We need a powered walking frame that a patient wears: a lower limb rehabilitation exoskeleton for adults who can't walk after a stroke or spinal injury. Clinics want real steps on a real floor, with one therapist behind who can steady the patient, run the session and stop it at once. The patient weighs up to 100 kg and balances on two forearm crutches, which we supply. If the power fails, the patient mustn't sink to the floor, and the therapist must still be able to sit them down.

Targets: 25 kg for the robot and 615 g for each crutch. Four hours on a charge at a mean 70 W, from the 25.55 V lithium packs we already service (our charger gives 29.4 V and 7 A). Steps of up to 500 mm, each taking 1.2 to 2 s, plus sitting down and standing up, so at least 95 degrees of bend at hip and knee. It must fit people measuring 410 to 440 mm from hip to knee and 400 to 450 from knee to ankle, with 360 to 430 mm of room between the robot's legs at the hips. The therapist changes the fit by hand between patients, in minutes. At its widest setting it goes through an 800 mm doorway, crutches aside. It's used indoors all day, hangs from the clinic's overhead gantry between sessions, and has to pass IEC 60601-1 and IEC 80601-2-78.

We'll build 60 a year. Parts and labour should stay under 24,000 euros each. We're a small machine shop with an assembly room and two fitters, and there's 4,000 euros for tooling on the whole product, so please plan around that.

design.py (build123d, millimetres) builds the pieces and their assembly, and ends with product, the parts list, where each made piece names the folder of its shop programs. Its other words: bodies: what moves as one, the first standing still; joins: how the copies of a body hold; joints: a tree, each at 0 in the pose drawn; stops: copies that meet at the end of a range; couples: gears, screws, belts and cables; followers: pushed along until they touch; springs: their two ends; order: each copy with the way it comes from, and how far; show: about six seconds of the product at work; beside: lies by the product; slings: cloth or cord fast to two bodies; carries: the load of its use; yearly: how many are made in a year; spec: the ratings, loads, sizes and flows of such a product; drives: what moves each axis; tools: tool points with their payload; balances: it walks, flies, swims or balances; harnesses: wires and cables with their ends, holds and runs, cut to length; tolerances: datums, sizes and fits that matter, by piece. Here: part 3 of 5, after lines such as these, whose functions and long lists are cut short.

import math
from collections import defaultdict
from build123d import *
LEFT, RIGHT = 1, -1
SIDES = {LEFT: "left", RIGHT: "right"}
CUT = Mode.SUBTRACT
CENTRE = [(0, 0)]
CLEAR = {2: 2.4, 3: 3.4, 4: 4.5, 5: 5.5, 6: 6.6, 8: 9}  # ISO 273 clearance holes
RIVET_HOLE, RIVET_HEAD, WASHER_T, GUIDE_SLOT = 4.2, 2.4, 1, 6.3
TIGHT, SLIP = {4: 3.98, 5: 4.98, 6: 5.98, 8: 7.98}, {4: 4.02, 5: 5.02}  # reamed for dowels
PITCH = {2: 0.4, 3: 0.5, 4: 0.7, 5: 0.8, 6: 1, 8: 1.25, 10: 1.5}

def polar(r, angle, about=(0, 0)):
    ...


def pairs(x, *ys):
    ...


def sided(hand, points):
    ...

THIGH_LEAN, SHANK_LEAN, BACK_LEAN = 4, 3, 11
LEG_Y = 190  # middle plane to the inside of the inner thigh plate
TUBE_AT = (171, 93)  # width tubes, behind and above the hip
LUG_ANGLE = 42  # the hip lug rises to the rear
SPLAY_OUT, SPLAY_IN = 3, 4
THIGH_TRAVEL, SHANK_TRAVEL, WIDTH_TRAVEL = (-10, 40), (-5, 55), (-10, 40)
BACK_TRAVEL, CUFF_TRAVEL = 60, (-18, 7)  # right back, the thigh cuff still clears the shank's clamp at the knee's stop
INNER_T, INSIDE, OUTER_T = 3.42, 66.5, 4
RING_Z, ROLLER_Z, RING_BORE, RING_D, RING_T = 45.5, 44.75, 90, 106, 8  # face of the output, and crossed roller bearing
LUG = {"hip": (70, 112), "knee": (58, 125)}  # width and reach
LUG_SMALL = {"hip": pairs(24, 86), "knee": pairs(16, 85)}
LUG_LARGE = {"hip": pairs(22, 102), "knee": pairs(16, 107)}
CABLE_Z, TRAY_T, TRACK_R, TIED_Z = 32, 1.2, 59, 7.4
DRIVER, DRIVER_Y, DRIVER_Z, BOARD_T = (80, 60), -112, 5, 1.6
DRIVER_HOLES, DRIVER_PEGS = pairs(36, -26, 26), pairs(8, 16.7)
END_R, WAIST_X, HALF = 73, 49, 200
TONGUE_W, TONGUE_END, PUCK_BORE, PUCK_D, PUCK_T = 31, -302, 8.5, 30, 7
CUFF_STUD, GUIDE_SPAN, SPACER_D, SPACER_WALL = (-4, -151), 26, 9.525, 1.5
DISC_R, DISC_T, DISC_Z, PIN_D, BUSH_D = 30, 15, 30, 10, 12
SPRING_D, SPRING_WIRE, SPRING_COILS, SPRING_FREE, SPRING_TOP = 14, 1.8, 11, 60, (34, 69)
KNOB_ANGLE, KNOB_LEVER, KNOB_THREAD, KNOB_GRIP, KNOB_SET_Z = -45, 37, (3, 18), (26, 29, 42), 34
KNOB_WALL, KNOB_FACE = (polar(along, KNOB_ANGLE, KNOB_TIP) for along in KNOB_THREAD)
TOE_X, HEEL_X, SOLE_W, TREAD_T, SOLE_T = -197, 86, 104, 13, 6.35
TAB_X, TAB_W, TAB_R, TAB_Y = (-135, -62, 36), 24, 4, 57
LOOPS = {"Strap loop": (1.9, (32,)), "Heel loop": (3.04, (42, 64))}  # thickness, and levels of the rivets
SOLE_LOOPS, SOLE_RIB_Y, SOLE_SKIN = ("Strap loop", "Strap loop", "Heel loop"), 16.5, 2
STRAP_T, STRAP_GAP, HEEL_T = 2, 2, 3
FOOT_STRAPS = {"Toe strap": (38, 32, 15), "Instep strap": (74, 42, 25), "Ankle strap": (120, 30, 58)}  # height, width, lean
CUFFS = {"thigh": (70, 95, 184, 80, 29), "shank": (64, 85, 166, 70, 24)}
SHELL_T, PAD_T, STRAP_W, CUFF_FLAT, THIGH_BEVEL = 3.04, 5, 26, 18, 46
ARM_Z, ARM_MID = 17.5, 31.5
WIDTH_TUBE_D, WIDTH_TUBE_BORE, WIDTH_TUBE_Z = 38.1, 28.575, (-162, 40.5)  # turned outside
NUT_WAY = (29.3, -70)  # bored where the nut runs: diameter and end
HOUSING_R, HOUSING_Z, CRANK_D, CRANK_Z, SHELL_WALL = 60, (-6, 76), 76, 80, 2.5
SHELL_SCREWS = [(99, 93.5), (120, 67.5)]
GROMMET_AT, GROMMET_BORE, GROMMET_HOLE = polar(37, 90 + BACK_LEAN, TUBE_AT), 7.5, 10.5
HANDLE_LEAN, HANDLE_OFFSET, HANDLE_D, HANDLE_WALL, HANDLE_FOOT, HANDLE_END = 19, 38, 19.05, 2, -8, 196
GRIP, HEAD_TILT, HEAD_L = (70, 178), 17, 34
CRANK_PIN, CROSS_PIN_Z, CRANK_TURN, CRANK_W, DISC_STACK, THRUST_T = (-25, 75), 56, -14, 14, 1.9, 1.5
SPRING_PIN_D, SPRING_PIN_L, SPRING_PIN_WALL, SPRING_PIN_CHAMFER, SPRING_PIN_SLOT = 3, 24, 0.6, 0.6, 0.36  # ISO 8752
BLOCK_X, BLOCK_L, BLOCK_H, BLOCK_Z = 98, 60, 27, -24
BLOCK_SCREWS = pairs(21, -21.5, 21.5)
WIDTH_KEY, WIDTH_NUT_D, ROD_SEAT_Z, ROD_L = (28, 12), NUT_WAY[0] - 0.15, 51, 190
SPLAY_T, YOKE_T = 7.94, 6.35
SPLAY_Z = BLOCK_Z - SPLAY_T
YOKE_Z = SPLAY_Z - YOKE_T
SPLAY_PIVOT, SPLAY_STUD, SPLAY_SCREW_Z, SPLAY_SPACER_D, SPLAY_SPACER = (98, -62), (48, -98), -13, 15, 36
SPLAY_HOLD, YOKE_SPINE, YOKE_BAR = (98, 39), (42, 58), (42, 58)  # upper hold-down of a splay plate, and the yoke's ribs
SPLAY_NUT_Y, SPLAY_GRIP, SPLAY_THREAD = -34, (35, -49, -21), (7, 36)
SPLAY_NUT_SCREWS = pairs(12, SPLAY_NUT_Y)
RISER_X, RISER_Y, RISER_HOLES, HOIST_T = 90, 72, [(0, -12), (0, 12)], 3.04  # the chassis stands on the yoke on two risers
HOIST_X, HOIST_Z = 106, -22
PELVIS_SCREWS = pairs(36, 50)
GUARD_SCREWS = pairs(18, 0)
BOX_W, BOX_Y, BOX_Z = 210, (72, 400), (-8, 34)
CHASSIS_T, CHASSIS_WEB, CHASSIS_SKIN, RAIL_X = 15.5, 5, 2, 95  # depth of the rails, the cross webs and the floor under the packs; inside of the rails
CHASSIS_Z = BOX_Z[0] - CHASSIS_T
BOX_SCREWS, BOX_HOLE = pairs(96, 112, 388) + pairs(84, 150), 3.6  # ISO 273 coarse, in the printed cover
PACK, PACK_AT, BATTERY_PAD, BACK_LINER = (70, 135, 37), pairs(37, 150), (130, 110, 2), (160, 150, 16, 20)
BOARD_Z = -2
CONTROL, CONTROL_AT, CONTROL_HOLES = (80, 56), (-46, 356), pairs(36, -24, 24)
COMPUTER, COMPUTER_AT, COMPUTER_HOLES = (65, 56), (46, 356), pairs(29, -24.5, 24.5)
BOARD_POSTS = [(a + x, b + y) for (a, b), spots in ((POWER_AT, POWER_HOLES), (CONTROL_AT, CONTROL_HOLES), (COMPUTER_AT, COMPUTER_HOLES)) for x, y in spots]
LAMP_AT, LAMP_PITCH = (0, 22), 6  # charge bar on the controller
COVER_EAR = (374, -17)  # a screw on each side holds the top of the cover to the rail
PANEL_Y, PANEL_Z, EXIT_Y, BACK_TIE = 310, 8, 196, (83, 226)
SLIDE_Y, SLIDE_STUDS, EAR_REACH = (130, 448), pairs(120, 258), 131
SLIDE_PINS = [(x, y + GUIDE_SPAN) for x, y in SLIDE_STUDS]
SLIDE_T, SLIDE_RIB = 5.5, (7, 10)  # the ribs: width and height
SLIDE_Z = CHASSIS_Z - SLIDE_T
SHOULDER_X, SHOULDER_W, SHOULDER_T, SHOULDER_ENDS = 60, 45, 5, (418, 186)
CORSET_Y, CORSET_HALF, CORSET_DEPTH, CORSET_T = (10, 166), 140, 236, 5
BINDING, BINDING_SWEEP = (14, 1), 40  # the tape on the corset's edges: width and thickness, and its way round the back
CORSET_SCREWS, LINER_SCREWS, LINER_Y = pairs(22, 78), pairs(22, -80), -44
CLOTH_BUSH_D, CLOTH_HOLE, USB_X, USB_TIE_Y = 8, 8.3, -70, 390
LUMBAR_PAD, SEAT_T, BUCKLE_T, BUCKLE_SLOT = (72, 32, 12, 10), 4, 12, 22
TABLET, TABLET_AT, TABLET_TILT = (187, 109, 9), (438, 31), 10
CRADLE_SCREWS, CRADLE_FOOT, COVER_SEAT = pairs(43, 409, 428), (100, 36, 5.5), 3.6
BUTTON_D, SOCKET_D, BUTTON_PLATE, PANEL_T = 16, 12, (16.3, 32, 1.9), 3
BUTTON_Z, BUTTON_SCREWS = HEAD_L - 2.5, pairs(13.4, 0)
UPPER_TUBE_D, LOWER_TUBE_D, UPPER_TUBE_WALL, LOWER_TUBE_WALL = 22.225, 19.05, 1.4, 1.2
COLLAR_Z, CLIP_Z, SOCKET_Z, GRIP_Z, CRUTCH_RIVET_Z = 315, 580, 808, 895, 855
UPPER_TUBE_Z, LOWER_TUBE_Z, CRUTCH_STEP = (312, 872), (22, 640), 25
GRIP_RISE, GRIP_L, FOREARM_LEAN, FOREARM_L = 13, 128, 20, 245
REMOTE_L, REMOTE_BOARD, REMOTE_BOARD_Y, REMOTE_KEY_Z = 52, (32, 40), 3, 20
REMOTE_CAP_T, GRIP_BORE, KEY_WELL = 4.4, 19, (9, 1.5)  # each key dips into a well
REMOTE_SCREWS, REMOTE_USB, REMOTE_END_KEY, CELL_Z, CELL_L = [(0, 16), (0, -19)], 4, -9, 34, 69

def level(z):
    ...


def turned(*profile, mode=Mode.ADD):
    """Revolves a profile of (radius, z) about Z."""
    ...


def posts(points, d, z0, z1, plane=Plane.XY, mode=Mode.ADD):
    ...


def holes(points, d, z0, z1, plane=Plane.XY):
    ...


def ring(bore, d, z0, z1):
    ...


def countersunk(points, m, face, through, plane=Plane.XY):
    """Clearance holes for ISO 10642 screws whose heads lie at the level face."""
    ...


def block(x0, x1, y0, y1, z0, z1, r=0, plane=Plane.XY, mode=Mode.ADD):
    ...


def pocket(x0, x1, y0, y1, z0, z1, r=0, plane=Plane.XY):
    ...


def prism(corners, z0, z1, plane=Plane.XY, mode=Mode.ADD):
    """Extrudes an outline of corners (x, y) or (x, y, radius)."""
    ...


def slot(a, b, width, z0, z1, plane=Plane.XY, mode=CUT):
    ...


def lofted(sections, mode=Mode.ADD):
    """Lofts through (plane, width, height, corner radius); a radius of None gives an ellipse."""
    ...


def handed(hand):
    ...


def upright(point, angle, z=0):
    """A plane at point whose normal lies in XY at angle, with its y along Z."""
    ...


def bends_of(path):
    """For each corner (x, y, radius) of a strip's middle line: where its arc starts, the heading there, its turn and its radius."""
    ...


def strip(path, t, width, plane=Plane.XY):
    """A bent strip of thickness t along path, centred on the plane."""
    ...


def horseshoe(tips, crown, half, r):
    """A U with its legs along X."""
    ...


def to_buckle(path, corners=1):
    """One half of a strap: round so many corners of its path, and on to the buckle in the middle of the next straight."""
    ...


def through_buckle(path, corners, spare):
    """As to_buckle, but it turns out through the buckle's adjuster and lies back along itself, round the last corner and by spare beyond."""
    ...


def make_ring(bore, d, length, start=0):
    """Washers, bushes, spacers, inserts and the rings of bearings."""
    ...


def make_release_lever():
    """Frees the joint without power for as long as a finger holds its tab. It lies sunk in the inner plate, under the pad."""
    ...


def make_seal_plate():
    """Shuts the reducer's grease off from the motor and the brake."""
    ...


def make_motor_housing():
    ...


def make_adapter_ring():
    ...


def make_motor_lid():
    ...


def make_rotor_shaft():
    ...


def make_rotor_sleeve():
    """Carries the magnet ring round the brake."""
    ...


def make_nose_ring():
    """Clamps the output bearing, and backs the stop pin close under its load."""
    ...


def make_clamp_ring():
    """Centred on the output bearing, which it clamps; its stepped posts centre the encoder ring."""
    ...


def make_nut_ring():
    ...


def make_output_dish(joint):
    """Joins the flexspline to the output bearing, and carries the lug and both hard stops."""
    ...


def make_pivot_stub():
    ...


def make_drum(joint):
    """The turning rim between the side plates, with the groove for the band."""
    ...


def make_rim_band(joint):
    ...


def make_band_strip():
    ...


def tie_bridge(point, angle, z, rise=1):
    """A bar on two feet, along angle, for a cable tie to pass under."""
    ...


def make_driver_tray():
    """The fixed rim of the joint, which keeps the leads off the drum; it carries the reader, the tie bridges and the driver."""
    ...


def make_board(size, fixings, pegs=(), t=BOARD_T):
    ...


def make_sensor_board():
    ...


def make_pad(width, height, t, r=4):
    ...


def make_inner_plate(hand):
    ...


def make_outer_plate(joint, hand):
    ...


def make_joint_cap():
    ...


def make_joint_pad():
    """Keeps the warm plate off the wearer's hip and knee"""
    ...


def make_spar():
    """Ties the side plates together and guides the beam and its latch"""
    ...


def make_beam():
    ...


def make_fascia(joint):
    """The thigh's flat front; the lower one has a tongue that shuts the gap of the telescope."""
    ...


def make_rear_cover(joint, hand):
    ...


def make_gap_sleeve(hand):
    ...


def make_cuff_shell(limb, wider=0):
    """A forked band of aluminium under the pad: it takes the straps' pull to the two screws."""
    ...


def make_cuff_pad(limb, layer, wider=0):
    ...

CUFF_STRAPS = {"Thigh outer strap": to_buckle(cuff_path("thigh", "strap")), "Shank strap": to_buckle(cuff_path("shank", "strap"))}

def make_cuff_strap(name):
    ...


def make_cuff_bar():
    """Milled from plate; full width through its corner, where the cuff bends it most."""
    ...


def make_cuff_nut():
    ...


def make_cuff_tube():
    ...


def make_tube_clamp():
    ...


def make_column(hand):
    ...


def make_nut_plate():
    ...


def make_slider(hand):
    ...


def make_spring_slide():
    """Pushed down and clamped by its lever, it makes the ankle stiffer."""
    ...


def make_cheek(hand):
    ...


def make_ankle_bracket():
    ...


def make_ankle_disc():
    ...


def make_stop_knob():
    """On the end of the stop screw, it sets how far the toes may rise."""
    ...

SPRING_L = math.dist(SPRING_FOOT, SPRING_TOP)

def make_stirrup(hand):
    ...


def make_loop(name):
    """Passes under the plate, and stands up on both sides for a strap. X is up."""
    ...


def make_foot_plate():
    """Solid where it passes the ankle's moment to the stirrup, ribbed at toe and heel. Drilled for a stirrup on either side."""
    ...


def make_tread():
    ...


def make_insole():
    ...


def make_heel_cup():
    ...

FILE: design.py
def foot_arch(name):
    height, loop = FOOT_STRAPS[name][0], dict(zip(FOOT_STRAPS, SOLE_LOOPS))[name]
    return horseshoe(-11, height, TAB_Y + LOOPS[loop][0] + STRAP_T / 2, min(height - 8, 45))


def foot_strap_path(name):
    return to_buckle(foot_arch(name))


def make_foot_strap(name):
    with BuildPart() as strap:
        strip(foot_strap_path(name), STRAP_T, FOOT_STRAPS[name][1])
        holes(CENTRE, RIVET_HOLE, -SOLE_W, SOLE_W, Plane.XZ)
    return strap.part


# Pelvic arm, about the hip

LUG_PLANE = Plane.XY.rotated((0, 0, LUG_ANGLE - 90))
HANDLE_PLANE = upright(polar(HANDLE_OFFSET, HANDLE_LEAN, TUBE_AT), 90 + HANDLE_LEAN, ARM_MID)
ELBOW = polar(LUG["hip"][1], LUG_ANGLE)


def make_pelvic_arm(hand):
    width, reach = LUG["hip"]
    slope = math.degrees(math.atan2(TUBE_AT[1] - ELBOW[1], TUBE_AT[0] - ELBOW[0]))
    lug = lambda along, aside, r: (*polar(aside, LUG_ANGLE + 90, polar(along, LUG_ANGLE)), r)
    boss = lambda along, aside, r: (*polar(aside, HANDLE_LEAN + 90, polar(along, HANDLE_LEAN, TUBE_AT)), r)
    with BuildPart() as arm:
        prism([lug(END_R + 1, -width / 2, 3.5), lug(reach, -width / 2, 3.5), lug(reach, -25, 3.5), boss(-25, -17, 3.5), boss(-22, -27, 3.5), boss(24, -27, 6), boss(51, -13, 4),
               boss(51, 18, 3.5), boss(24, 18, 3.5), boss(15, 27, 6), boss(-26, 28, 20), lug(reach, 24, 3.5), lug(reach, width / 2, 3.5), lug(END_R + 1, width / 2, 3.5)], ARM_Z, RING_Z)
        holes([TUBE_AT], WIDTH_TUBE_D + 0.1, ARM_Z, WIDTH_TUBE_Z[1])
        holes([TUBE_AT], 14, ARM_Z, RING_Z)
        slot(polar(60, LUG_ANGLE), ELBOW, 18, ARM_Z, WIDTH_TUBE_Z[1])  # cable way
        slot(ELBOW, polar(-36, slope, TUBE_AT), 20, ARM_Z, RING_Z)  # the leg's plug is reached through here, under the outer housing
        pocket(-30, 30, END_R + 5, 93, ARM_Z, RING_Z - 16, 6.5, LUG_PLANE)
        holes(LUG_SMALL["hip"], 4, RING_Z - 13, RING_Z, LUG_PLANE)
        holes(LUG_LARGE["hip"], 8.2, ARM_Z, RING_Z, LUG_PLANE)
        holes(LUG_LARGE["hip"], 14.5, ARM_Z, RING_Z - 13, LUG_PLANE)
        holes(SHELL_SCREWS, 4, ARM_Z, ARM_Z + 11)
        holes(SHELL_SCREWS, 4, RING_Z - 11, RING_Z)
        holes(CENTRE, TIGHT[8], -30, 30, upright(TUBE_AT, 90 + BACK_LEAN, ARM_MID - 2))
        holes(CENTRE, 19.1, HANDLE_FOOT, 30, HANDLE_PLANE)
        with Locations(HANDLE_PLANE.offset(HANDLE_FOOT)):
            Cone(6, 19.1 / 2, 2.1, align=(Align.CENTER, Align.CENTER, Align.MAX), mode=CUT)  # the drill's point
        holes(CENTRE, 12, -30, HANDLE_FOOT, HANDLE_PLANE)
        handed(hand)
    return arm.part


def housing_body(inset, mode):
    """The round rear housing with its neck to the hip."""
    r, z0, z1 = HOUSING_R - inset, HOUSING_Z[0] + inset, HOUSING_Z[1] - inset
    with BuildSketch(Plane((*TUBE_AT, 0), x_dir=(0, -1, 0), z_dir=(-1, 0, 0))) as section:
        Polygon((0, z0), (r, z0), (r, 56 - inset / 2), (42 - inset / 2, z1), (0, z1), align=None)
        fillet(section.vertices().group_by(Axis.X)[-1], 15 - inset)
    revolve(section.sketch, Axis((*TUBE_AT, 0), (0, 0, 1)), mode=mode)
    neck = [(polar(0.4 - inset, LUG_ANGLE, ELBOW), LUG_ANGLE, 72, 14, 66, 5), ((109, 86), 22, 77, 11, 65, 13), ((156, 92), 6, 108, 5, 63, 22)]
    lofted([(upright(at, angle, (low + high) / 2), width - 2 * inset, high - low - 2 * inset, corner - inset) for at, angle, width, low, high, corner in neck], mode)


def make_housing_shell(half, hand):
    with BuildPart() as shell:
        housing_body(0, Mode.ADD)
        posts(CENTRE, 31, 20, GRIP[0], HANDLE_PLANE)
        housing_body(SHELL_WALL, CUT)
        holes(CENTRE, HANDLE_D + 0.5, 0, GRIP[0], HANDLE_PLANE)
        if half == "outer":
            pocket(0, 300, 0, 300, -20, ARM_MID + 0.1)
            holes([TUBE_AT], CRANK_D + 1.2, 60, CRANK_Z)
            posts(SHELL_SCREWS, 12, RING_Z, 63.5)
            holes(SHELL_SCREWS, 8, RING_Z + 4, CRANK_Z)
        else:
            pocket(0, 300, 0, 300, ARM_MID - 0.1, 100)
            block(-13, 13, END_R + 1, LUG["hip"][1] + 2, ARM_Z - 3.2, ARM_Z - 1.2, plane=LUG_PLANE)  # lid of the cable way
            holes([TUBE_AT], WIDTH_TUBE_D + 1, -10, 0)
            holes([GROMMET_AT], GROMMET_HOLE, -10, 0)
            posts(SHELL_SCREWS, 12, 12.5, ARM_Z)
            holes(SHELL_SCREWS, 8, -10, ARM_Z - 4)
        holes(SHELL_SCREWS, CLEAR[4], 0, CRANK_Z)
        handed(hand)
    return shell.part


def make_width_tube():
    at, (length, width) = BLOCK_X - LEG_Y, WIDTH_KEY
    with BuildPart() as tube:
        r, raw, bored, (low, high) = WIDTH_TUBE_D / 2, WIDTH_TUBE_BORE / 2, NUT_WAY[0] / 2, WIDTH_TUBE_Z
        turned((bored + 0.5, low), (r - 0.5, low), (r, low + 0.5), (r, high - 0.5), (r - 0.5, high), (raw, high), (raw, NUT_WAY[1] + 1), (bored, NUT_WAY[1]), (bored, low + 0.5))
        end = (length - width) / 2 - 0.05
        slot((0, at - WIDTH_TRAVEL[1] - end), (0, at - WIDTH_TRAVEL[0] + end), width + 0.1, -WIDTH_TUBE_D, 0, Plane.XZ)
        holes([(0, ARM_MID - 2)], 8, -WIDTH_TUBE_D, WIDTH_TUBE_D, Plane.YZ)
    return tube.part


def make_spindle():
    """Thrust collar and journal of the width screw"""
    seat = WIDTH_TUBE_Z[1] - 0.1
    with BuildPart() as spindle:
        turned((0, seat - 3), (10, seat - 3), (10, seat), (6.97, seat), (6.97, 61.5), (6.5, 62), (0, 62))
        holes(CENTRE, 8, seat - 3, ROD_SEAT_Z)
        holes([(0, CROSS_PIN_Z)], 3, -10, 10, Plane.XZ)
    return spindle.part

def make_crank_cap():
    r, foot, sides = CRANK_D / 2, RING_Z + THRUST_T + 0.1, (-CRANK_W / 2 - DISC_STACK, CRANK_W / 2)
    with BuildPart() as cap:
        turned((7.05, foot), (12, foot), (12, 64), (r - 5, 66), (r, 70), (r, CRANK_Z - 3), (r - 4, CRANK_Z), (0, CRANK_Z), (0, 63), (7.05, 63))
        pocket(CRANK_PIN[0] - 4, 32, *sides, CRANK_PIN[1] - 4.3, CRANK_Z)
        block(4, 14, *sides, CRANK_PIN[1] - 5, CRANK_PIN[1] - 4)  # the folded crank rests here
        slot((-24, 0), (24, 0), 21, CRANK_Z - 2, CRANK_Z)
        pocket(17, r + 8, -9, 9, CRANK_PIN[1] - 7, CRANK_Z, 6)  # a fingertip gets under the crank here
        for s in (-1, 1):
            pocket(-20, 20, s * 14, s * 29, 60, CRANK_Z - 3, 7)  # cored out
        holes([CRANK_PIN, (0, CROSS_PIN_Z)], 3, -r, r, Plane.XZ)
    return cap.part


def make_crank():
    x, z = CRANK_PIN
    with BuildPart() as crank:
        slot(CRANK_PIN, (x + 48, z), 8, -CRANK_W / 2, CRANK_W / 2, Plane.XZ, Mode.ADD)
        holes([CRANK_PIN], 3.3, -CRANK_W, CRANK_W, Plane.XZ)
        prism([(x + 42, z - 4), (x + 54, z + 2), (x + 54, z - 4)], -CRANK_W, CRANK_W, Plane.XZ, CUT)  # undercut for the fingertip
    return crank.part


def make_spring_pin():
    with BuildPart() as pin:
        with Locations((0, 0, -SPRING_PIN_L / 2)):
            Cylinder(SPRING_PIN_D / 2, SPRING_PIN_L)
            chamfer(pin.edges().filter_by(GeomType.CIRCLE), SPRING_PIN_CHAMFER, 0.5 * SPRING_PIN_WALL)
            Cylinder(SPRING_PIN_D / 2 - SPRING_PIN_WALL, SPRING_PIN_L, mode=CUT)
        with Locations((0, -SPRING_PIN_D / 2, -SPRING_PIN_L / 2)):
            Box(SPRING_PIN_SLOT, SPRING_PIN_D, SPRING_PIN_L, mode=CUT)
    return pin.part


# Assistant's handle, along its tube

def make_handle_tube():
    with BuildPart() as tube:
        ring(HANDLE_D - 2 * HANDLE_WALL, HANDLE_D, HANDLE_FOOT, HANDLE_END)
    return tube.part


def make_grip():
    ribs = 8
    pitch = (GRIP[1] - GRIP[0]) / ribs
    with BuildPart() as grip:
        outside = [(r, GRIP[0] + k * pitch + z) for k in range(ribs) for r, z in ((15.8, 0), (17, 1.2), (17, pitch - 1.2))]
        turned((HANDLE_D / 2, GRIP[0]), *outside, (15.8, GRIP[1]), (HANDLE_D / 2, GRIP[1]))
    return grip.part


HEAD_PLANE = Plane(Pos(0, 0, HANDLE_END + 2) * Rot(0, HEAD_TILT, 0))


def make_handle_head():
    seat = BUTTON_Z - BUTTON_PLATE[2]
    with BuildPart() as head:
        posts(CENTRE, 36, -14, HEAD_L, HEAD_PLANE)
        prism([(-12, -15), (20, 4), (20, -15)], -20, 20, Plane(HEAD_PLANE.location * Plane.XZ.location), CUT)  # leaves a skirt down the front
        lofted([(level(GRIP[1]), 29, 29, None), (Plane(Pos(0, 0, GRIP[1] + 10) * Rot(0, HEAD_TILT / 2, 0)), 28, 28, None), (HEAD_PLANE.offset(4), 34, 34, None)])
        holes(CENTRE, BUTTON_PLATE[1] + 0.4, seat, HEAD_L, HEAD_PLANE)  # a low guard; the button stands 4.5 over it, for the palm
        pocket(-9, 9, -20, 20, BUTTON_Z, HEAD_L, plane=HEAD_PLANE)  # and two fingers reach its sides, to release it
        holes(CENTRE, 22.4, 5, HEAD_L, HEAD_PLANE)
        holes(BUTTON_SCREWS, 1.8, seat - 9, seat, HEAD_PLANE)
        holes(CENTRE, HANDLE_D - 2 * HANDLE_WALL, GRIP[1], HANDLE_END + 11)
        holes(CENTRE, HANDLE_D + 0.2, GRIP[1], HANDLE_END)
    return head.part


def make_button_plate():
    bore, d, t = BUTTON_PLATE
    with BuildPart() as plate:
        ring(bore, d, 0, t)
        holes(BUTTON_SCREWS, CLEAR[2], 0, t)
    return plate.part


def make_button(cap):
    with BuildPart() as button:
        turned((0, -20), (6.5, -20), (6.5, -10), (BUTTON_D / 2, -10), (BUTTON_D / 2, 0), (10, 0), (10, 2), (cap / 2, 2), (cap / 2, 5), (cap / 2 - 2, 6.5), (0, 7))
    return button.part


def make_panel_nut(d):
    with BuildPart() as nut:
        with BuildSketch():
            RegularPolygon(d / 2 + 1.5, 6, major_radius=False)
            Circle(d / 2, mode=CUT)
        extrude(amount=-2.5)
    return nut.part


def make_charge_socket():
    with BuildPart() as socket:  # for a 5.5 x 2.5 plug
        turned((0, -16), (5, -16), (5, -12), (SOCKET_D / 2, -12), (SOCKET_D / 2, 0), (7, 0), (7, 2), (3.1, 2), (3.1, -8), (1.2, -8), (1.2, 0), (0, 0))
    return socket.part


# Width and splay gear

def make_tube_block():
    with BuildPart() as body:
        prism([(-BLOCK_H, BLOCK_Z), (BLOCK_H, BLOCK_Z), (23, BLOCK_H, 14), (-23, BLOCK_H, 14)], -BLOCK_L / 2, BLOCK_L / 2, Plane.YZ)
        holes(CENTRE, WIDTH_TUBE_D + 0.1, -BLOCK_L, BLOCK_L, Plane.YZ)
        end = (WIDTH_KEY[0] - WIDTH_KEY[1]) / 2
        slot((-end, 0), (end, 0), WIDTH_KEY[1] + 0.04, 0, BLOCK_H)
        holes(BLOCK_SCREWS, 6, BLOCK_Z, BLOCK_Z + 12)
    return body.part


def make_width_key():
    """Carries the hip's torque from the tube to its block"""
    end = (WIDTH_KEY[0] - WIDTH_KEY[1]) / 2
    with BuildPart() as key:
        slot((-end, 0), (end, 0), WIDTH_KEY[1], WIDTH_NUT_D / 2 + 0.05, BLOCK_H - 1.2, mode=Mode.ADD)  # short of the lever, which is to pull on the tube
        holes(CENTRE, 6.2, 0, BLOCK_H)
    return key.part


def make_width_nut():
    """The lever draws it against the inside of the tube"""
    r = WIDTH_NUT_D / 2
    with BuildPart() as nut:
        turned((4, -8), (r - 1, -8), (r, -7), (r, 7), (r - 1, 8), (4, 8))
        holes(CENTRE, 6, -r, 0, Plane.XZ)
    return nut.part


def make_splay_plate(hand):
    x, y = SPLAY_PIVOT
    with BuildPart() as plate:
        prism([(BLOCK_X + 30, 29, 6), (BLOCK_X + 16, 50, 6), (BLOCK_X - 16, 50, 6), (BLOCK_X - 30, 29, 6), (BLOCK_X - 30, y + 14, 10), (6, y + 12, 2), (6, y + 3.3), (24, y + 4.5), (24, y - 4.5),
               (6, y - 3.3), (6, y - 11, 2), (30, y - 14, 6), (30, -113, 8), (66, -113, 10), (x + 16, y - 12, 14), (BLOCK_X + 30, -31, 20)], SPLAY_Z, BLOCK_Z)
        pocket(BLOCK_X - 23, BLOCK_X + 23, -12, 12, SPLAY_Z, BLOCK_Z, 8)
        pocket(42, 78, -84, -62, SPLAY_Z, BLOCK_Z, 10)
        holes([SPLAY_PIVOT], 12, SPLAY_Z, BLOCK_Z)
        for (a, b), width in ((SPLAY_STUD, 6.5), (SPLAY_HOLD, 12.8)):
            r, at = math.hypot(a - x, b - y), math.degrees(math.atan2(b - y, a - x))
            slot(polar(r, at - SPLAY_OUT + 0.2, SPLAY_PIVOT), polar(r, at + SPLAY_IN - 0.2, SPLAY_PIVOT), width, SPLAY_Z, BLOCK_Z)
        countersunk([(BLOCK_X + a, b) for a, b in BLOCK_SCREWS], 6, SPLAY_Z, BLOCK_Z)
        handed(-hand)
    return plate.part


def make_splay_bush():
    with BuildPart() as bush:
        turned((3.1, 0), (5.6, 0), (5.97, 0.4), (5.97, SPLAY_T + 0.06), (10, SPLAY_T + 0.06), (10, 10), (3.1, 10))
    return bush.part


def make_splay_handle():
    """Its collar runs in the notches of both splay plates."""
    r, start, end, root, tip = SPLAY_GRIP[0] / 2, *SPLAY_GRIP[1:], *SPLAY_THREAD
    with BuildPart() as handle:
        turned((0, start - 1), (r - 1, start - 1), (r, start), (r, end), (r - 1, end + 1), (5, end + 1), (5, -3), (17, -3), (18, -2), (18, 2), (17, 3), (4, 3),
               (4, root), (5, root), (5, tip - 1), (4, tip), (0, tip))
    return handle.part


def make_splay_nut():
    with BuildPart() as nut:
        block(-18, 18, SPLAY_NUT_Y - 7, SPLAY_NUT_Y + 7, SPLAY_Z, SPLAY_SCREW_Z + 9, 2)
        holes([(0, SPLAY_SCREW_Z)], 10, 0, 60, Plane.XZ)
        holes(SPLAY_NUT_SCREWS, 5, SPLAY_Z, SPLAY_Z + 14)
    return nut.part


def both(point):
    return pairs(*point)


RISER_SCREWS = [(s * RISER_X + x, RISER_Y + y) for s in (-1, 1) for x, y in RISER_HOLES]


def make_yoke():
    """Two spines carry the hips' torque up to the trunk, and the bar between them carries it from hip to hip."""
    (inner, outer), (low, high) = YOKE_SPINE, YOKE_BAR
    with BuildPart() as yoke:
        prism([(s * x, y, 10) for s in (1, -1) for x, y in [(62, -112), (112, -72), (104, 94)][::s]], YOKE_Z, SPLAY_Z)
        for s in (-1, 1):
            pocket(s * (outer + 2), s * 86, -36, 26, YOKE_Z, SPLAY_Z, 12)
        for y0, y1 in ((-70, -46), (-22, low - 2)):
            pocket(2 - inner, inner - 2, y0, y1, YOKE_Z, SPLAY_Z, 10)
        pocket(-34, 34, -130, -92, YOKE_Z, SPLAY_Z, 10)
        rib = [(inner, low, 7), (inner, -42, 7), (outer, -42, 7), (outer, 90, 7), (inner, 90, 7), (inner, high, 7)]
        prism([(s * x, y, r) for s in (1, -1) for x, y, r in rib[::s]], SPLAY_Z, BLOCK_Z)
        holes(both(SPLAY_PIVOT) + both(SPLAY_HOLD) + both(SPLAY_STUD), 6, YOKE_Z, SPLAY_Z)
        holes(CORSET_SCREWS + LINER_SCREWS, 5, YOKE_Z, SPLAY_Z)
        holes(PELVIS_SCREWS, 4, YOKE_Z, BLOCK_Z)
        countersunk(SPLAY_NUT_SCREWS, 5, YOKE_Z, SPLAY_Z)
        holes(RISER_SCREWS, 6, YOKE_Z, SPLAY_Z)
    return yoke.part


def make_hoist_tab():
    """Eye for the gantry's straps."""
    with BuildPart() as tab:
        prism([(-12, -13, 10), (12, -13, 10), (15, 60, 40), (13, 112, 10), (-13, 112, 10), (-15, 60, 40)], 0, HOIST_T)
        holes(CENTRE, 8.4, 0, HOIST_T)
        slot((0, 86), (0, 98), 10, 0, HOIST_T)
    return tab.part


def make_pelvis_cover():
    with BuildPart() as cover:
        for inset, mode in ((0, Mode.ADD), (SHELL_WALL, CUT)):
            low = BLOCK_Z + 1 - inset
            prism([(-118 + inset, low), (-118 + inset, 12 - inset, 6 - inset), (-46 - inset, 12 - inset, 6 - inset), (-46 - inset, low)], inset - 80, 80 - inset, Plane.YZ, mode)
            prism([(-60, low), (-60, 5), (-44 + inset, BOX_Z[1] - inset, 10 - inset), (BOX_Y[0] - 0.5 + inset, BOX_Z[1] - inset), (BOX_Y[0] - 0.5 + inset, low)], inset - 56, 56 - inset, Plane.YZ, mode)
        pocket(-60, 60, 58, 80, BLOCK_Z, BOX_Z[0] + 0.5)
        pocket(-60, 60, -28, 28, BLOCK_Z, 22)  # the width tubes slide in here
        pocket(-24, 24, -125, -74, BLOCK_Z, 20, 6)  # fingers reach the splay handle
        holes(both(SPLAY_STUD), 18, 0, 20)
        posts(PELVIS_SCREWS, 11.5, BLOCK_Z, BOX_Z[1] - 1)
        holes(PELVIS_SCREWS, 8, BLOCK_Z + 4, BOX_Z[1])
        holes(PELVIS_SCREWS, CLEAR[4], BLOCK_Z, 0)
        holes(GUARD_SCREWS, CLEAR[3], 25, BOX_Z[1])
    return cover.part


def make_rear_guard():
    with BuildPart() as guard:
        prism([(42, BOX_Z[1]), (38, 72, 14), (-26, 102, 5), (-40, 62, 8), (-36, BOX_Z[1])], -28, 28, Plane.YZ)
        prism([(39, BOX_Z[1]), (35, 70, 11), (-24, 98, 2), (-37, 62, 5), (-33, BOX_Z[1])], -25, 25, Plane.YZ, CUT)
        for x, y in GUARD_SCREWS:
            block(x - math.copysign(4, x), math.copysign(26, x), y - 4, y + 4, BOX_Z[1], BOX_Z[1] + 11)
        holes(GUARD_SCREWS, 2.4, BOX_Z[1], BOX_Z[1] + 9)
    return guard.part


# Back unit

def make_chassis():
    """Two rails carry the hips' torque from the risers up to the slide's clamps. Between them a closed floor parts the packs from the wearer."""
    x, rear, low, high = BOX_W / 2, BOX_Z[0], SLIDE_STUDS[0][1] - 10, SLIDE_PINS[0][1] + 8
    web, skin, foot, head = rear - CHASSIS_WEB, rear - CHASSIS_SKIN, RISER_Y - 20, RISER_Y + 20
    ear = [(x, low - 6, 8), (EAR_REACH, low, 8), (EAR_REACH, high, 8), (x, high, 7)]
    tab = [(CRADLE_FOOT[0] / 2, BOX_Y[1], 7), (CRADLE_FOOT[0] / 2, BOX_Y[1] + CRADLE_FOOT[1], 4)]  # carries the tablet
    mirrored = lambda half: [(s * a, *rest) for s in (1, -1) for a, *rest in half[::s]]
    with BuildPart() as frame:
        prism(mirrored([(70, BOX_Y[0], 7), (RISER_X - 8, foot, 3), (HOIST_X, foot, 3), (HOIST_X, head), (x, head + 20), *ear, (x, BOX_Y[1], 14), *tab]), SPLAY_Z, rear)
        pocket(-BOX_W, BOX_W, head, SLIDE_Y[1], SPLAY_Z, CHASSIS_Z)
        prism(mirrored([(RISER_X - 8, 0), (RISER_X - 8, head + 4, 10), (RAIL_X, 140, 40), (RAIL_X, high, 40), (x - 4, 340, 40), (x - 4, 384), (x + 1, 384), (x + 1, SLIDE_Y[1])]), SPLAY_Z, web, mode=CUT)
        for s in (-1, 1):
            pocket(s * 2, s * (RISER_X - 12), BOX_Y[0] + 4, PACK_AT[0][1] - 3.5, web, skin, 7)
            pocket(s * 2, s * (RAIL_X - 2), PACK_AT[0][1] + 3.5, 220, web, skin, 7)
        for y0, y1 in ((224, 248), (256, 304), (312, 327.5), (336, 376)):  # windows behind the tray's floor
            pocket(2 - RAIL_X, RAIL_X - 2, y0, y1, web, rear, 7)
        pocket(-34, 34, BOX_Y[1] + 2, BOX_Y[1] + 30, web, rear, 8)
        for (a, b), s in zip(SLIDE_STUDS, (-1, 1)):
            slot((s * (x + 4), b + GUIDE_SPAN / 2), (a, b + GUIDE_SPAN / 2), 14, CHASSIS_Z, skin)
        holes(CRADLE_SCREWS, 4, web, rear)
        holes(RISER_SCREWS + SLIDE_STUDS, CLEAR[6], SPLAY_Z, rear)
        holes(BOARD_POSTS + BOX_SCREWS, 3, rear - 8, rear)
        holes(SLIDE_PINS, TIGHT[6], CHASSIS_Z, rear)
        holes([(RISER_Y, HOIST_Z)], 8, -HOIST_X, HOIST_X, Plane.YZ)
        holes([COVER_EAR], 3, -x, x, Plane.YZ)
    return frame.part


def make_back_tray():
    """With the cover it makes a closed case for the packs; it carries boards, power button and charge socket"""
    z0, floor, x = BOX_Z[0], BOX_Z[0] + TRAY_T, BOX_W / 2
    with BuildPart() as tray:
        block(-RAIL_X - 2, RAIL_X + 2, 215, 382, z0, floor, 5)
        block(-x, x, PANEL_Y - 14, PANEL_Y + 14, z0, floor)
        block(-74.5, 74.5, PACK_AT[0][1] - PACK[1] / 2 - 2.5, PACK_AT[0][1] + PACK[1] / 2 + 2.5, z0, z0 + 18, 5)
        for a, b in PACK_AT:
            pocket(a - PACK[0] / 2 - 0.3, a + PACK[0] / 2 + 0.3, b - PACK[1] / 2 - 0.3, b + PACK[1] / 2 + 0.3, floor, z0 + 18, 3)
        posts(BOARD_POSTS, 7.5, z0, BOARD_Z)
        holes(BOARD_POSTS, CLEAR[3], z0, BOARD_Z)
        for s, d in ((-1, BUTTON_D), (1, SOCKET_D)):
            block(s * (x - PANEL_T), s * x, PANEL_Y - 14, PANEL_Y + 14, z0, PANEL_Z + 13)
            for y in (-13, 13):
                prism([(s * (x - 16), z0), (s * (x - 1), z0), (s * (x - 1), PANEL_Z + 8)], -PANEL_Y - y - 1, -PANEL_Y - y + 1, Plane.XZ)
            holes([(PANEL_Y, PANEL_Z)], d + 0.3, s * (x - PANEL_T), s * x, Plane.YZ)
            tie_bridge((s * BACK_TIE[0], BACK_TIE[1]), 90, floor)
        for start, top in ((381, floor), (385, 0.5)):
            block(USB_X - 3, USB_X + 3, start, USB_TIE_Y + 4.5, z0, top)
        tie_bridge((USB_X, USB_TIE_Y), 90, 0.5)
    return tray.part


def make_battery():
    with BuildPart() as pack:
        block(-PACK[0] / 2, PACK[0] / 2, -PACK[1] / 2, PACK[1] / 2, 0, PACK[2], 4)
        chamfer(pack.edges().group_by(Axis.Z)[-1], 2)
    return pack.part


def make_computer():
    with BuildPart() as module:
        add(make_board(COMPUTER, COMPUTER_HOLES))
        block(-12, 12, -12, 12, BOARD_T, 12)
        for y in range(-9, 10, 3):
            pocket(-12, 12, y - 0.8, y + 0.8, 5, 12)  # fins of the heat sink
        block(17, 30, -9, 9, BOARD_T, 4)  # radio
        block(-30, -25, -6, 6, BOARD_T, 6)  # supply and serial socket
    return module.part


LAMP_BAR = (CONTROL_AT[0] + LAMP_AT[0], CONTROL_AT[1] + LAMP_AT[1])


def make_back_cover():
    x, (y0, y1), (z0, z1) = BOX_W / 2, BOX_Y, BOX_Z
    with BuildPart() as room:
        block(SHELL_WALL - x, x - SHELL_WALL, y0 + SHELL_WALL, y1 - SHELL_WALL, z0, z1 - SHELL_WALL, 14 - SHELL_WALL)
        fillet(room.edges().group_by(Axis.Z)[-1], 10 - SHELL_WALL)
    with BuildPart() as cover:
        block(-x, x, y0, y1, z0, z1, 14)
        fillet(cover.edges().group_by(Axis.Z)[-1], 10)
        add(room.part, mode=CUT)
        for s in (-1, 1):
            slot(COVER_EAR, (COVER_EAR[0], z0 + 1), 12, s * x, s * (x + PANEL_T), Plane.YZ, Mode.ADD)
        holes([COVER_EAR], CLEAR[3], -BOX_W, BOX_W, Plane.YZ)
        posts(BOX_SCREWS, 10, z0, z1 - 2)
        holes(BOX_SCREWS, 6.6, z0 + COVER_SEAT, z1)
        holes(BOX_SCREWS, BOX_HOLE, z0, z1)
        holes(RISER_SCREWS, 12, z0, z0 + 4)
        pocket(-x, x, PANEL_Y - 14.4, PANEL_Y + 14.4, z0, PANEL_Z + 13.4)
        slot((EXIT_Y, z0), (EXIT_Y, z0 + 8), 10, -x, x, Plane.YZ)
        slot((USB_X, z0), (USB_X, z0 + 14), 7, -y1, 5 - y1, Plane.XZ)
        pocket(LAMP_BAR[0] - 16.1, LAMP_BAR[0] + 16.1, LAMP_BAR[1] - 2.1, LAMP_BAR[1] + 2.1, 0, z1)
        pocket(330, 384, z0 + 8, z1 - 12, x - 0.6, x, 3, Plane.YZ)  # sunk panel in the right side
        for a in range(30, 63, 8):  # vents over the computer
            slot((a, 340), (a, 372), 2.5, 0, z1)
    return cover.part


def make_light_guide():
    with BuildPart() as guide:
        block(-16, 16, 3, BOX_Z[1], -2, 2)
        for k in range(4):
            pocket((k - 1.5) * LAMP_PITCH - 1, (k - 1.5) * LAMP_PITCH + 1, 0, BOX_Z[1] - 5, -2, 2)
    return guide.part


TABLET_PLANE = Plane(Pos(0, *TABLET_AT) * Rot(-TABLET_TILT, 0, 0))


def make_cradle():
    x, y, t = TABLET[0] / 2 + 0.2, TABLET[1] / 2 + 0.2, TABLET[2]
    top, (width, height, foot) = BOX_Y[1], CRADLE_FOOT
    with BuildPart() as cradle:
        block(-width / 2, width / 2, top + 0.5, top + height, BOX_Z[0], BOX_Z[0] + foot, 4)
        for a in (-24, 24):
            prism([(top + 1, -4), (top + 34, -4), (top + 72, 24), (top + 14, 34), (top + 1, 22)], a - 4, a + 4, Plane.YZ)
        holes([(top + 20, 13)], 16, -40, 40, Plane.YZ)
        block(-x - 2.5, x + 2.5, -y - 2.5, y + 2.5, -2.5, t + 1.6, 10, TABLET_PLANE)
        pocket(-x, x, -y, y, 0, t + 2, 8, TABLET_PLANE)
        for s in (-1, 1):
            prism([(s * y, t - 0.1), (s * (y - 0.8), t + 0.6), (s * y, t + 1.6)], -20, 20, Plane(TABLET_PLANE.location * Plane.YZ.location))  # snap lips, sloped both ways
            pocket(s * 36, s * 82, -40, 40, -3, 0, 8, TABLET_PLANE)
        pocket(-x - 3, -x + 1, -9, 9, 0, t + 2, plane=TABLET_PLANE)  # the tablet's socket
        holes(CRADLE_SCREWS, CLEAR[4], BOX_Z[0], BOX_Z[0] + foot)
    return cradle.part


def make_tablet():
    x, y, t = TABLET[0] / 2, TABLET[1] / 2, TABLET[2]
    with BuildPart() as tablet:
        block(-x, x, -y, y, 0, t, 8)
        chamfer(tablet.edges().group_by(Axis.Z)[0], 2)
        pocket(-75.5, 75.5, -47, 47, t - 0.2, t)
    return tablet.part


def make_back_slide():
    """Its ribs stand on the rails of the chassis, either side of the liner, and reach well below the clamps."""
    (foot, top), (width, height), x = SLIDE_Y, SLIDE_RIB, BOX_W / 2 - 1
    with BuildPart() as frame:
        edge = [(x - width, 175, 7), (x - width, foot, 3), (x, foot, 3), (x, 188, 7), (EAR_REACH, 188, 10), (EAR_REACH, 294, 12), (x, 312, 12), (88, top, 12)]
        prism([(s * a, y, r) for s in (1, -1) for a, y, r in edge[::s]], SLIDE_Z, CHASSIS_Z)
        rib = [(x - width, foot, 3), (x, foot, 3), (x, 306, 40), (90, 424, 1.5), (86, 424, 1.5), (x - width, 306, 40)]
        window = [(5, 311, 8), (92, 311, 12), (79, 406, 14), (5, 406, 8)]
        for s in (-1, 1):
            prism([(s * a, y, r) for a, y, r in rib[::s]], SLIDE_Z - height, SLIDE_Z)
            prism([(s * a, y, r) for a, y, r in window[::s]], SLIDE_Z, CHASSIS_Z, mode=CUT)
        pocket(width + 1 - x, x - width - 1, 197, 299, SLIDE_Z, CHASSIS_Z, 12)
        pocket(-46, 46, 414, 440, SLIDE_Z, CHASSIS_Z, 8)
        for (a, low), (_, high) in zip(SLIDE_STUDS, SLIDE_PINS):
            slot((a, low - BACK_TRAVEL + 0.15), (a, high - 0.15), GUIDE_SLOT, SLIDE_Z, CHASSIS_Z)
        holes(pairs(SHOULDER_X, *SHOULDER_ENDS), 5, SLIDE_Z, CHASSIS_Z)  # the straps' screws end 0.5 and 1.5 short of the sliding face
    return frame.part


# Textiles: X to the rear from the face that they are screwed to

CHEST, CHEST_SLOPE = ((-221, 420), (-189, 276)), 12.5  # the straight that the buckle lies on
SHOULDER_PATH = to_buckle([(-SHOULDER_T / 2, SHOULDER_ENDS[0] - 12), (-SHOULDER_T / 2, 442, 16), (-104, 504, 85), (*CHEST[0], 65), CHEST[1]], 3)
WEBBING_LINE = [polar(-(STRAP_T + SHOULDER_T) / 2, CHEST_SLOPE, corner) for corner in CHEST]
WEBBING_PATH = through_buckle([(-STRAP_T / 2, SHOULDER_ENDS[1] - 16), (-STRAP_T / 2, 212, 16), (*WEBBING_LINE[1], 70), WEBBING_LINE[0]], 2, 70)


def make_shoulder_strap():
    with BuildPart() as strap:
        strip(SHOULDER_PATH, SHOULDER_T, SHOULDER_W)
        holes([(SHOULDER_ENDS[0], 0)], CLOTH_HOLE, -SHOULDER_T, 0, Plane.YZ)
    return strap.part


def make_shoulder_webbing():
    with BuildPart() as strap:
        strip(WEBBING_PATH, STRAP_T, SHOULDER_W)
        holes([(SHOULDER_ENDS[1], 0)], CLOTH_HOLE, -STRAP_T, 0, Plane.YZ)
    return strap.part


def make_lumbar_pad():
    """The heads of the screws lie deep in its holes"""
    with BuildPart() as pad:
        add(make_pad(*LUMBAR_PAD))
        holes([(x, 0) for x, y in CORSET_SCREWS], 16, 0, LUMBAR_PAD[2])
    return pad.part


def trunk_path(off, gap):
    """Round the trunk, off outside the corset's outer face, and open by gap at the front."""
    front, half, r = -CORSET_DEPTH - off, CORSET_HALF + off, 104 + off
    return [(front, -gap / 2), (front, -half, r), (off, -half, r), (off, half, r), (front, half, r), (front, gap / 2)]


CORSET_PATH = trunk_path(-CORSET_T / 2, 8)
BINDING_LINE = trunk_path(BINDING[1] / 2, 8)
BINDING_TURN = BINDING_LINE[2][2] * math.tan(math.radians(BINDING_SWEEP / 2))
BINDING_CORNER = polar(BINDING_TURN, 0, bends_of(BINDING_LINE)[1][0])
BINDING_PATH = [*BINDING_LINE[:2], (*BINDING_CORNER, BINDING_LINE[2][2]), polar(BINDING_TURN + 2, BINDING_SWEEP, BINDING_CORNER)]
WAIST = horseshoe(-108, -CORSET_DEPTH - STRAP_T / 2, CORSET_HALF + STRAP_T / 2, 104 + STRAP_T / 2)
BELT_PATH, WAIST_STRAP_PATH = to_buckle(WAIST), through_buckle(WAIST, 1, 30)
LINER_HALF = 122
LINER_PATH = horseshoe(-112, -PAD_T / 2, LINER_HALF - PAD_T / 2, 76)
LAP = horseshoe(-82, -290, LINER_HALF + STRAP_T / 2, 88)
LAP_PATH, LAP_STRAP_PATH = to_buckle(LAP), through_buckle(LAP, 1, 40)
SEAT_PATH = horseshoe(-24, 115, LEG_Y - INNER_T - SEAT_T / 2, 34)
BELT_W, LINER_W, SEAT_W, TAIL_L = 50, 104, 50, 125
KEEPER = (22, BELT_W + 16, STRAP_T)  # sewn across each end of the waist belt


def make_corset():
    with BuildPart() as corset:
        strip(CORSET_PATH, CORSET_T, CORSET_Y[1] - CORSET_Y[0])
        holes([(x, y - sum(CORSET_Y) / 2) for x, y in CORSET_SCREWS], CLOTH_HOLE, -CORSET_T, 0, Plane.YZ)
    return corset.part


def make_binding():
    with BuildPart() as tape:
        strip(BINDING_PATH, BINDING[1], BINDING[0])
    return tape.part


def make_belt(path):
    with BuildPart() as belt:
        strip(path, STRAP_T, BELT_W)
    return belt.part


def make_pelvis_liner():
    with BuildPart() as liner:
        strip(LINER_PATH, PAD_T, LINER_W)
        holes([(x, y - LINER_Y) for x, y in LINER_SCREWS], CLOTH_HOLE, -PAD_T, 0, Plane.YZ)
    return liner.part


def make_seat_band():
    with BuildPart() as band:
        strip(SEAT_PATH, SEAT_T, SEAT_W)
        holes(CENTRE, CLOTH_HOLE, -LEG_Y, LEG_Y, Plane.XZ)
    return band.part


# Crutch: Z up its tube from the floor, X to the rear

GRIP_PLANE = Plane(Pos(0, 0, GRIP_Z) * Rot(0, GRIP_RISE - 90, 0) * Rot(0, 0, -90))
FOREARM_PLANE = Plane(Pos(3, 0, GRIP_Z) * Rot(0, FOREARM_LEAN, 0))


def make_crutch_head():
    cuff = (-36, 0)
    with BuildPart() as wings:
        posts([cuff], 96, FOREARM_L - 125, FOREARM_L, FOREARM_PLANE)
        posts([cuff], 100, FOREARM_L - 6, FOREARM_L, FOREARM_PLANE)
        prism([(20, FOREARM_L + 1), (-80, FOREARM_L + 1, 16), (-74, FOREARM_L - 44, 20), (-26, FOREARM_L - 72, 50), (-2, FOREARM_L - 120), (20, FOREARM_L - 120)], -60, 60,
              Plane(FOREARM_PLANE.location * Plane.XZ.location), Mode.INTERSECT)
    with BuildPart() as head:
        lofted([(level(SOCKET_Z), 29, 28.5, 13), (level(SOCKET_Z + 45), 31, 29, 13), (Plane(Pos(2, 0, GRIP_Z) * Rot(0, FOREARM_LEAN / 2, 0)), 40, 30, 12),
                (FOREARM_PLANE.offset(60), 29, 28, 10), (FOREARM_PLANE.offset(130), 29, 28, 10), (FOREARM_PLANE.offset(FOREARM_L - 8), 26, 26, 9)])
        lofted([(GRIP_PLANE.offset(z), w, h, None) for z, w, h in ((2, 25, 46), (28, 27, 33), (70, 32, 36), (GRIP_L - 16, 28, 33), (GRIP_L, 36, 46))])
        add(wings.part)
        holes([cuff], 88, FOREARM_L - 118, FOREARM_L + 1, FOREARM_PLANE)
        holes(CENTRE, UPPER_TUBE_D + 0.15, SOCKET_Z, UPPER_TUBE_Z[1])
        posts([(0, CRUTCH_RIVET_Z)], 10, 12, 15, Plane.XZ)
        posts([(0, CRUTCH_RIVET_Z)], 10, -15, -12, Plane.XZ)
        holes([(0, CRUTCH_RIVET_Z)], RIVET_HOLE, -20, 20, Plane.XZ)
        holes(CENTRE, GRIP_BORE, CELL_Z, GRIP_L, GRIP_PLANE)  # the grip is moulded hollow
    return head.part


def make_upper_tube():
    with BuildPart() as tube:
        ring(UPPER_TUBE_D - 2 * UPPER_TUBE_WALL, UPPER_TUBE_D, *UPPER_TUBE_Z)
        holes([(0, CRUTCH_RIVET_Z)], RIVET_HOLE, -20, 20, Plane.XZ)
        holes([(0, CLIP_Z)], 6.2, -20, 20, Plane.YZ)
    return tube.part


def make_lower_tube():
    with BuildPart() as tube:
        ring(LOWER_TUBE_D - 2 * LOWER_TUBE_WALL, LOWER_TUBE_D, *LOWER_TUBE_Z)
        holes([(0, CLIP_Z + k * CRUTCH_STEP) for k in range(-6, 3)], 6.2, -20, 20, Plane.YZ)
    return tube.part


def make_crutch_collar():
    z = UPPER_TUBE_Z[0]
    with BuildPart() as collar:
        turned((9.7, COLLAR_Z - 16), (12.5, COLLAR_Z - 16), (15, COLLAR_Z - 8), (15.5, COLLAR_Z), (15, COLLAR_Z + 9), (13.2, COLLAR_Z + 16), (11.2, COLLAR_Z + 16), (11.2, z), (9.7, z))
    return collar.part


def make_crutch_clip():
    with BuildPart() as clip:
        ring(UPPER_TUBE_D, 27, CLIP_Z - 7, CLIP_Z + 7)
        pocket(-20, -3, -20, 20, CLIP_Z - 7, CLIP_Z + 7)
        holes([(0, CLIP_Z)], 6, 0, 14, Plane.YZ)
    return clip.part


def make_clip_pin():
    with BuildPart() as pin:
        posts([(0, CLIP_Z)], 6, -13, 13.5, Plane.YZ)
        posts([(0, CLIP_Z)], 8, 13.5, 14.5, Plane.YZ)
    return pin.part


def make_grip_plug():
    r = GRIP_BORE / 2 + 0.02
    with BuildPart() as plug:
        turned((r - 2, -10), (r - 0.6, -10), (r, -9), (r, 0), (12, 0), (11, 1.5), (0, 1.5), (0, 0), (r - 2, 0))
    return plug.part


def make_crutch_tip():
    bore = LOWER_TUBE_D / 2 - 0.25
    with BuildPart() as tip:
        turned((0, 0), (10, 0.6), (20, 4.5), (25, 9), (25, 20), (18, 32), (19, 38), (17, 42), (16, 68), (bore, 70), (bore, LOWER_TUBE_Z[0]), (0, LOWER_TUBE_Z[0]))
    return tip.part


# Remote: Z on from the end of the right grip, Y up

def remote_outline(inset):
    return [(s * (x - inset), y - math.copysign(inset, y), 12 - inset) for s in (1, -1) for x, y in [(18, -25), (21.5, 25)][::s]]


def make_remote_shell():
    with BuildPart() as shell:
        prism(remote_outline(0), 0, REMOTE_L)
        prism(remote_outline(2), 3, REMOTE_L, mode=CUT)
        r, tip = GRIP_BORE / 2 + 0.04, CELL_Z + CELL_L + 0.4 - GRIP_L
        turned((0, tip), (r - 0.6, tip), (r, tip + 1.5), (r, 0), (0, 0))  # it takes the place of the grip's plug
        holes(CENTRE, 7, -GRIP_L, 3)
        holes(CENTRE, 14, -7, 3)
        for x, y in REMOTE_SCREWS:
            block(-3, 3, y - math.copysign(3, y), math.copysign(24, y), REMOTE_L - 8, REMOTE_L)
        holes(REMOTE_SCREWS, 1.8, REMOTE_L - 8, REMOTE_L)
        end = REMOTE_L - REMOTE_BOARD[1] - 0.2
        for s in (-1, 1):  # rails of the board
            block(s * 14.8, s * 19, REMOTE_BOARD_Y - 2, REMOTE_BOARD_Y + 1, 3, REMOTE_L)
            block(s * 13, s * 19, REMOTE_BOARD_Y - 2, REMOTE_BOARD_Y + 3, 3, end)
        pocket(-REMOTE_BOARD[0] / 2 - 0.15, REMOTE_BOARD[0] / 2 + 0.15, REMOTE_BOARD_Y, REMOTE_BOARD_Y + 1.2, end, REMOTE_L)
        holes([(REMOTE_BOARD_Y + 3, REMOTE_KEY_Z)], 5, -30, 30, Plane.YZ)
        for s in (-1, 1):
            posts([(REMOTE_BOARD_Y + 3, REMOTE_KEY_Z)], 17, s * 19, s * 21.5, Plane.YZ)
            holes([(REMOTE_BOARD_Y + 3, REMOTE_KEY_Z)], 5, s * 18, s * 22, Plane.YZ)
            holes([(REMOTE_BOARD_Y + 3, REMOTE_KEY_Z)], KEY_WELL[0], s * (21.5 - KEY_WELL[1]), s * 22, Plane.YZ)
            for ends in ((0, REMOTE_KEY_Z - 8.6), (REMOTE_KEY_Z + 8.6, REMOTE_L)):  # seam
                pocket(s * 19.7, s * 22, REMOTE_BOARD_Y + 2.7, REMOTE_BOARD_Y + 3.3, *ends)
        pocket(-10.1, 10.1, 20, 26, 17.9, 40.1)
        pocket(-13, 13, 15, 43, -26, -24.4, 3, Plane.XZ)  # sunk frame round the display
    return shell.part

def make_remote_cap():
    with BuildPart() as cap:
        prism(remote_outline(0), REMOTE_L, REMOTE_L + REMOTE_CAP_T)
        fillet(cap.edges().group_by(Axis.Z)[-1], 2.5)
        for s in (-1, 1):  # hold the board on its rails
            block(s * 13.5, s * 16.5, REMOTE_BOARD_Y + 1.2, REMOTE_BOARD_Y + 3.2, REMOTE_L - 3, REMOTE_L)
        holes(REMOTE_SCREWS, CLEAR[2], REMOTE_L, REMOTE_L + REMOTE_CAP_T)
        holes(REMOTE_SCREWS, 5, REMOTE_L + 2, REMOTE_L + REMOTE_CAP_T)
        slot((REMOTE_USB - 3, REMOTE_BOARD_Y + 2.6), (REMOTE_USB + 3, REMOTE_BOARD_Y + 2.6), 7, REMOTE_L, REMOTE_L + REMOTE_CAP_T)  # USB-C plug
        holes([(REMOTE_END_KEY, REMOTE_BOARD_Y + 3)], 5, REMOTE_L, REMOTE_L + REMOTE_CAP_T)
        holes([(REMOTE_USB, REMOTE_BOARD_Y + 8.4)], 2.4, REMOTE_L, REMOTE_L + REMOTE_CAP_T)  # charging lamp
        holes([(REMOTE_END_KEY, REMOTE_BOARD_Y + 3)], KEY_WELL[0], REMOTE_L + REMOTE_CAP_T - KEY_WELL[1], REMOTE_L + REMOTE_CAP_T)
    return cap.part


def make_remote_key():
    with BuildPart() as key:
        turned((0, -5), (1.8, -5), (1.8, 0), (5.5, 0), (5, 1.2), (3, 1.8), (0, 2))
    return key.part


# The pieces: how each is built, and what it is

MAKERS, PIECES = {}, {}
ANODISED = "#1c2123 anodised"
ALU, HARD_ALU, BENT_ALU = ("aluminium 6061-T6", ANODISED), ("aluminium 7075-T6", ANODISED), ("aluminium 5052-H32", ANODISED)
BARE_ALU, BARE_HARD_ALU = ("aluminium 6061-T6", "aluminium"), ("aluminium 7075-T6", "aluminium")
STAINLESS, TURNED_STAINLESS, BRASS = ("stainless steel 304", "stainless steel"), ("stainless steel 303", "stainless steel"), ("brass C360", "brass")
TITANIUM = ("titanium Ti-6Al-4V", "#7f8183 anodised")
FLAMEPROOF = ("ABS V0", "#1f2426 plastic")
NYLON, ASA, PLASTIC = ("PA12", "#1f2426 plastic"), ("ASA", "#1f2426 plastic"), ("PP", "black plastic")
CLOTH, FOAM, LAMINATE = ("fabric", "black fabric"), ("foam", "black foam"), ("FR4", "green")


def made(name, stuff, maker, *sizes, **more):
    MAKERS[name], PIECES[name] = (maker, sizes), {"folder": name.lower().replace(" ", "_"), "material": stuff[0], "finish": stuff[1], **more}


def bought(name, sold_as, maker, *sizes, **more):
    MAKERS[name], PIECES[name] = (maker, sizes), {"bought": sold_as, **more}


def thread(d, start, end, male=True, pitch=None):
    return {"male": male, "d": d, "pitch": pitch or PITCH[d], "from": list(start), "to": list(end)}


made("Motor housing", BARE_ALU, make_motor_housing)
made("Adapter ring", BARE_ALU, make_adapter_ring)
made("Seal plate", BARE_ALU, make_seal_plate)
made("Motor lid", BARE_ALU, make_motor_lid)
made("Rotor shaft", TURNED_STAINLESS, make_rotor_shaft)
made("Rotor sleeve", BARE_ALU, make_rotor_sleeve)
made("Nose ring", BARE_HARD_ALU, make_nose_ring)
made("Clamp ring", BARE_HARD_ALU, make_clamp_ring)
made("Nut ring", STAINLESS, make_nut_ring)
made("Release lever", STAINLESS, make_release_lever)
made("Pivot stub", TURNED_STAINLESS, make_pivot_stub)
made("Band strip", BENT_ALU, make_band_strip)
made("Driver tray", ASA, make_driver_tray)
made("Driver board", LAMINATE, make_board, DRIVER, DRIVER_HOLES, DRIVER_PEGS)
made("Sensor board", LAMINATE, make_sensor_board)
made("Inner plate A", HARD_ALU, make_inner_plate, LEFT)
made("Inner plate B", HARD_ALU, make_inner_plate, RIGHT)
made("Joint cap", BENT_ALU, make_joint_cap)
made("Joint pad", FOAM, make_joint_pad)
made("Thigh spar", HARD_ALU, make_spar)
made("Thigh beam", HARD_ALU, make_beam)
made("Clamp puck", ALU, make_ring, PUCK_BORE, PUCK_D, PUCK_T)
made("Thigh spacer", BARE_ALU, make_ring, SPACER_D - 2 * SPACER_WALL, SPACER_D, INSIDE)
for joint in LUG:
    made(f"{joint.title()} output dish", HARD_ALU, make_output_dish, joint)
    made(f"{joint.title()} drum", NYLON, make_drum, joint)
    made(f"{joint.title()} rim band", ("fabric", "#2f7fa8 fabric"), make_rim_band, joint)
    made(f"{joint.title()} fascia", NYLON, make_fascia, joint)
for hand, side in SIDES.items():
    for joint in LUG:
        made(f"{joint.title()} outer plate {side}", HARD_ALU, make_outer_plate, joint, hand if joint == "hip" else -hand)
        made(f"{joint.title()} rear cover {side}", NYLON, make_rear_cover, joint, hand if joint == "hip" else -hand)
    made(f"Gap sleeve {side}", NYLON, make_gap_sleeve, -hand)
    made(f"Shank column {side}", ALU, make_column, hand)  # its lowest 120 mm are masked from the anodising, which would cost fatigue strength
    made(f"Shank slider {side}", HARD_ALU, make_slider, hand, threads=[thread(10, *[(x, y, DISC_Z) for x, y in sided(hand, [KNOB_WALL, KNOB_FACE])], False)])
    made(f"Ankle cheek {side}", ALU, make_cheek, hand)
    made(f"Stirrup {side}", TITANIUM, make_stirrup, hand)
    made(f"Pelvic arm {side}", HARD_ALU, make_pelvic_arm, hand)
    made(f"Outer housing {side}", NYLON, make_housing_shell, "outer", hand)
    made(f"Inner housing {side}", NYLON, make_housing_shell, "inner", hand)
    made(f"Splay plate {side}", HARD_ALU, make_splay_plate, hand)
for limb in CUFFS:
    made(f"{limb.title()} cuff shell", HARD_ALU, make_cuff_shell, limb)
    made(f"{limb.title()} rear pad", FOAM, make_cuff_pad, limb, "rear pad")
    made(f"{limb.title()} front pad", FOAM, make_cuff_pad, limb, "front pad")
for name in CUFF_STRAPS:
    made(name, CLOTH, make_cuff_strap, name)
made("Cuff bar", HARD_ALU, make_cuff_bar)
made("Cuff nut", STAINLESS, make_cuff_nut)
made("Cuff tube", ("alloy steel 42CrMo4", "black paint"), make_cuff_tube)
made("Tube clamp", ALU, make_tube_clamp)
made("Nut plate", BARE_HARD_ALU, make_nut_plate)
made("Ankle bracket", ALU, make_ankle_bracket)
made("Ankle disc", TITANIUM, make_ankle_disc)
made("Stop knob", ALU, make_stop_knob, threads=[thread(10, (0, 0, KNOB_GRIP[1] - 1), (0, 0, KNOB_GRIP[2] + 1), False)])
made("Ankle spring", ("spring steel", "blackened steel"), make_ring, SPRING_D - 2 * SPRING_WIRE, SPRING_D, SPRING_L)
made("Spring slide", ALU, make_spring_slide)
made("Foot plate", HARD_ALU, make_foot_plate)
for name in LOOPS:
    made(name, BENT_ALU, make_loop, name)
made("Tread", ("rubber", "black rubber"), make_tread)
made("Insole", ("rubber", "black rubber"), make_insole)
made("Heel cup", PLASTIC, make_heel_cup)
for name in FOOT_STRAPS:
    made(name, CLOTH, make_foot_strap, name)
made("Width tube", ("aluminium 7075-T6", "#3a3d3f anodised"), make_width_tube)
made("Width spindle", BRASS, make_spindle)
made("Width nut", BARE_HARD_ALU, make_width_nut)
made("Width key", STAINLESS, make_width_key)
made("Tube block", ALU, make_tube_block)
made("Crank cap", NYLON, make_crank_cap)
made("Crank", ALU, make_crank)
made("Handle tube", BARE_ALU, make_handle_tube)
made("Handle head", NYLON, make_handle_head)
made("Button plate", BENT_ALU, make_button_plate)
made("Splay bush", TURNED_STAINLESS, make_splay_bush)
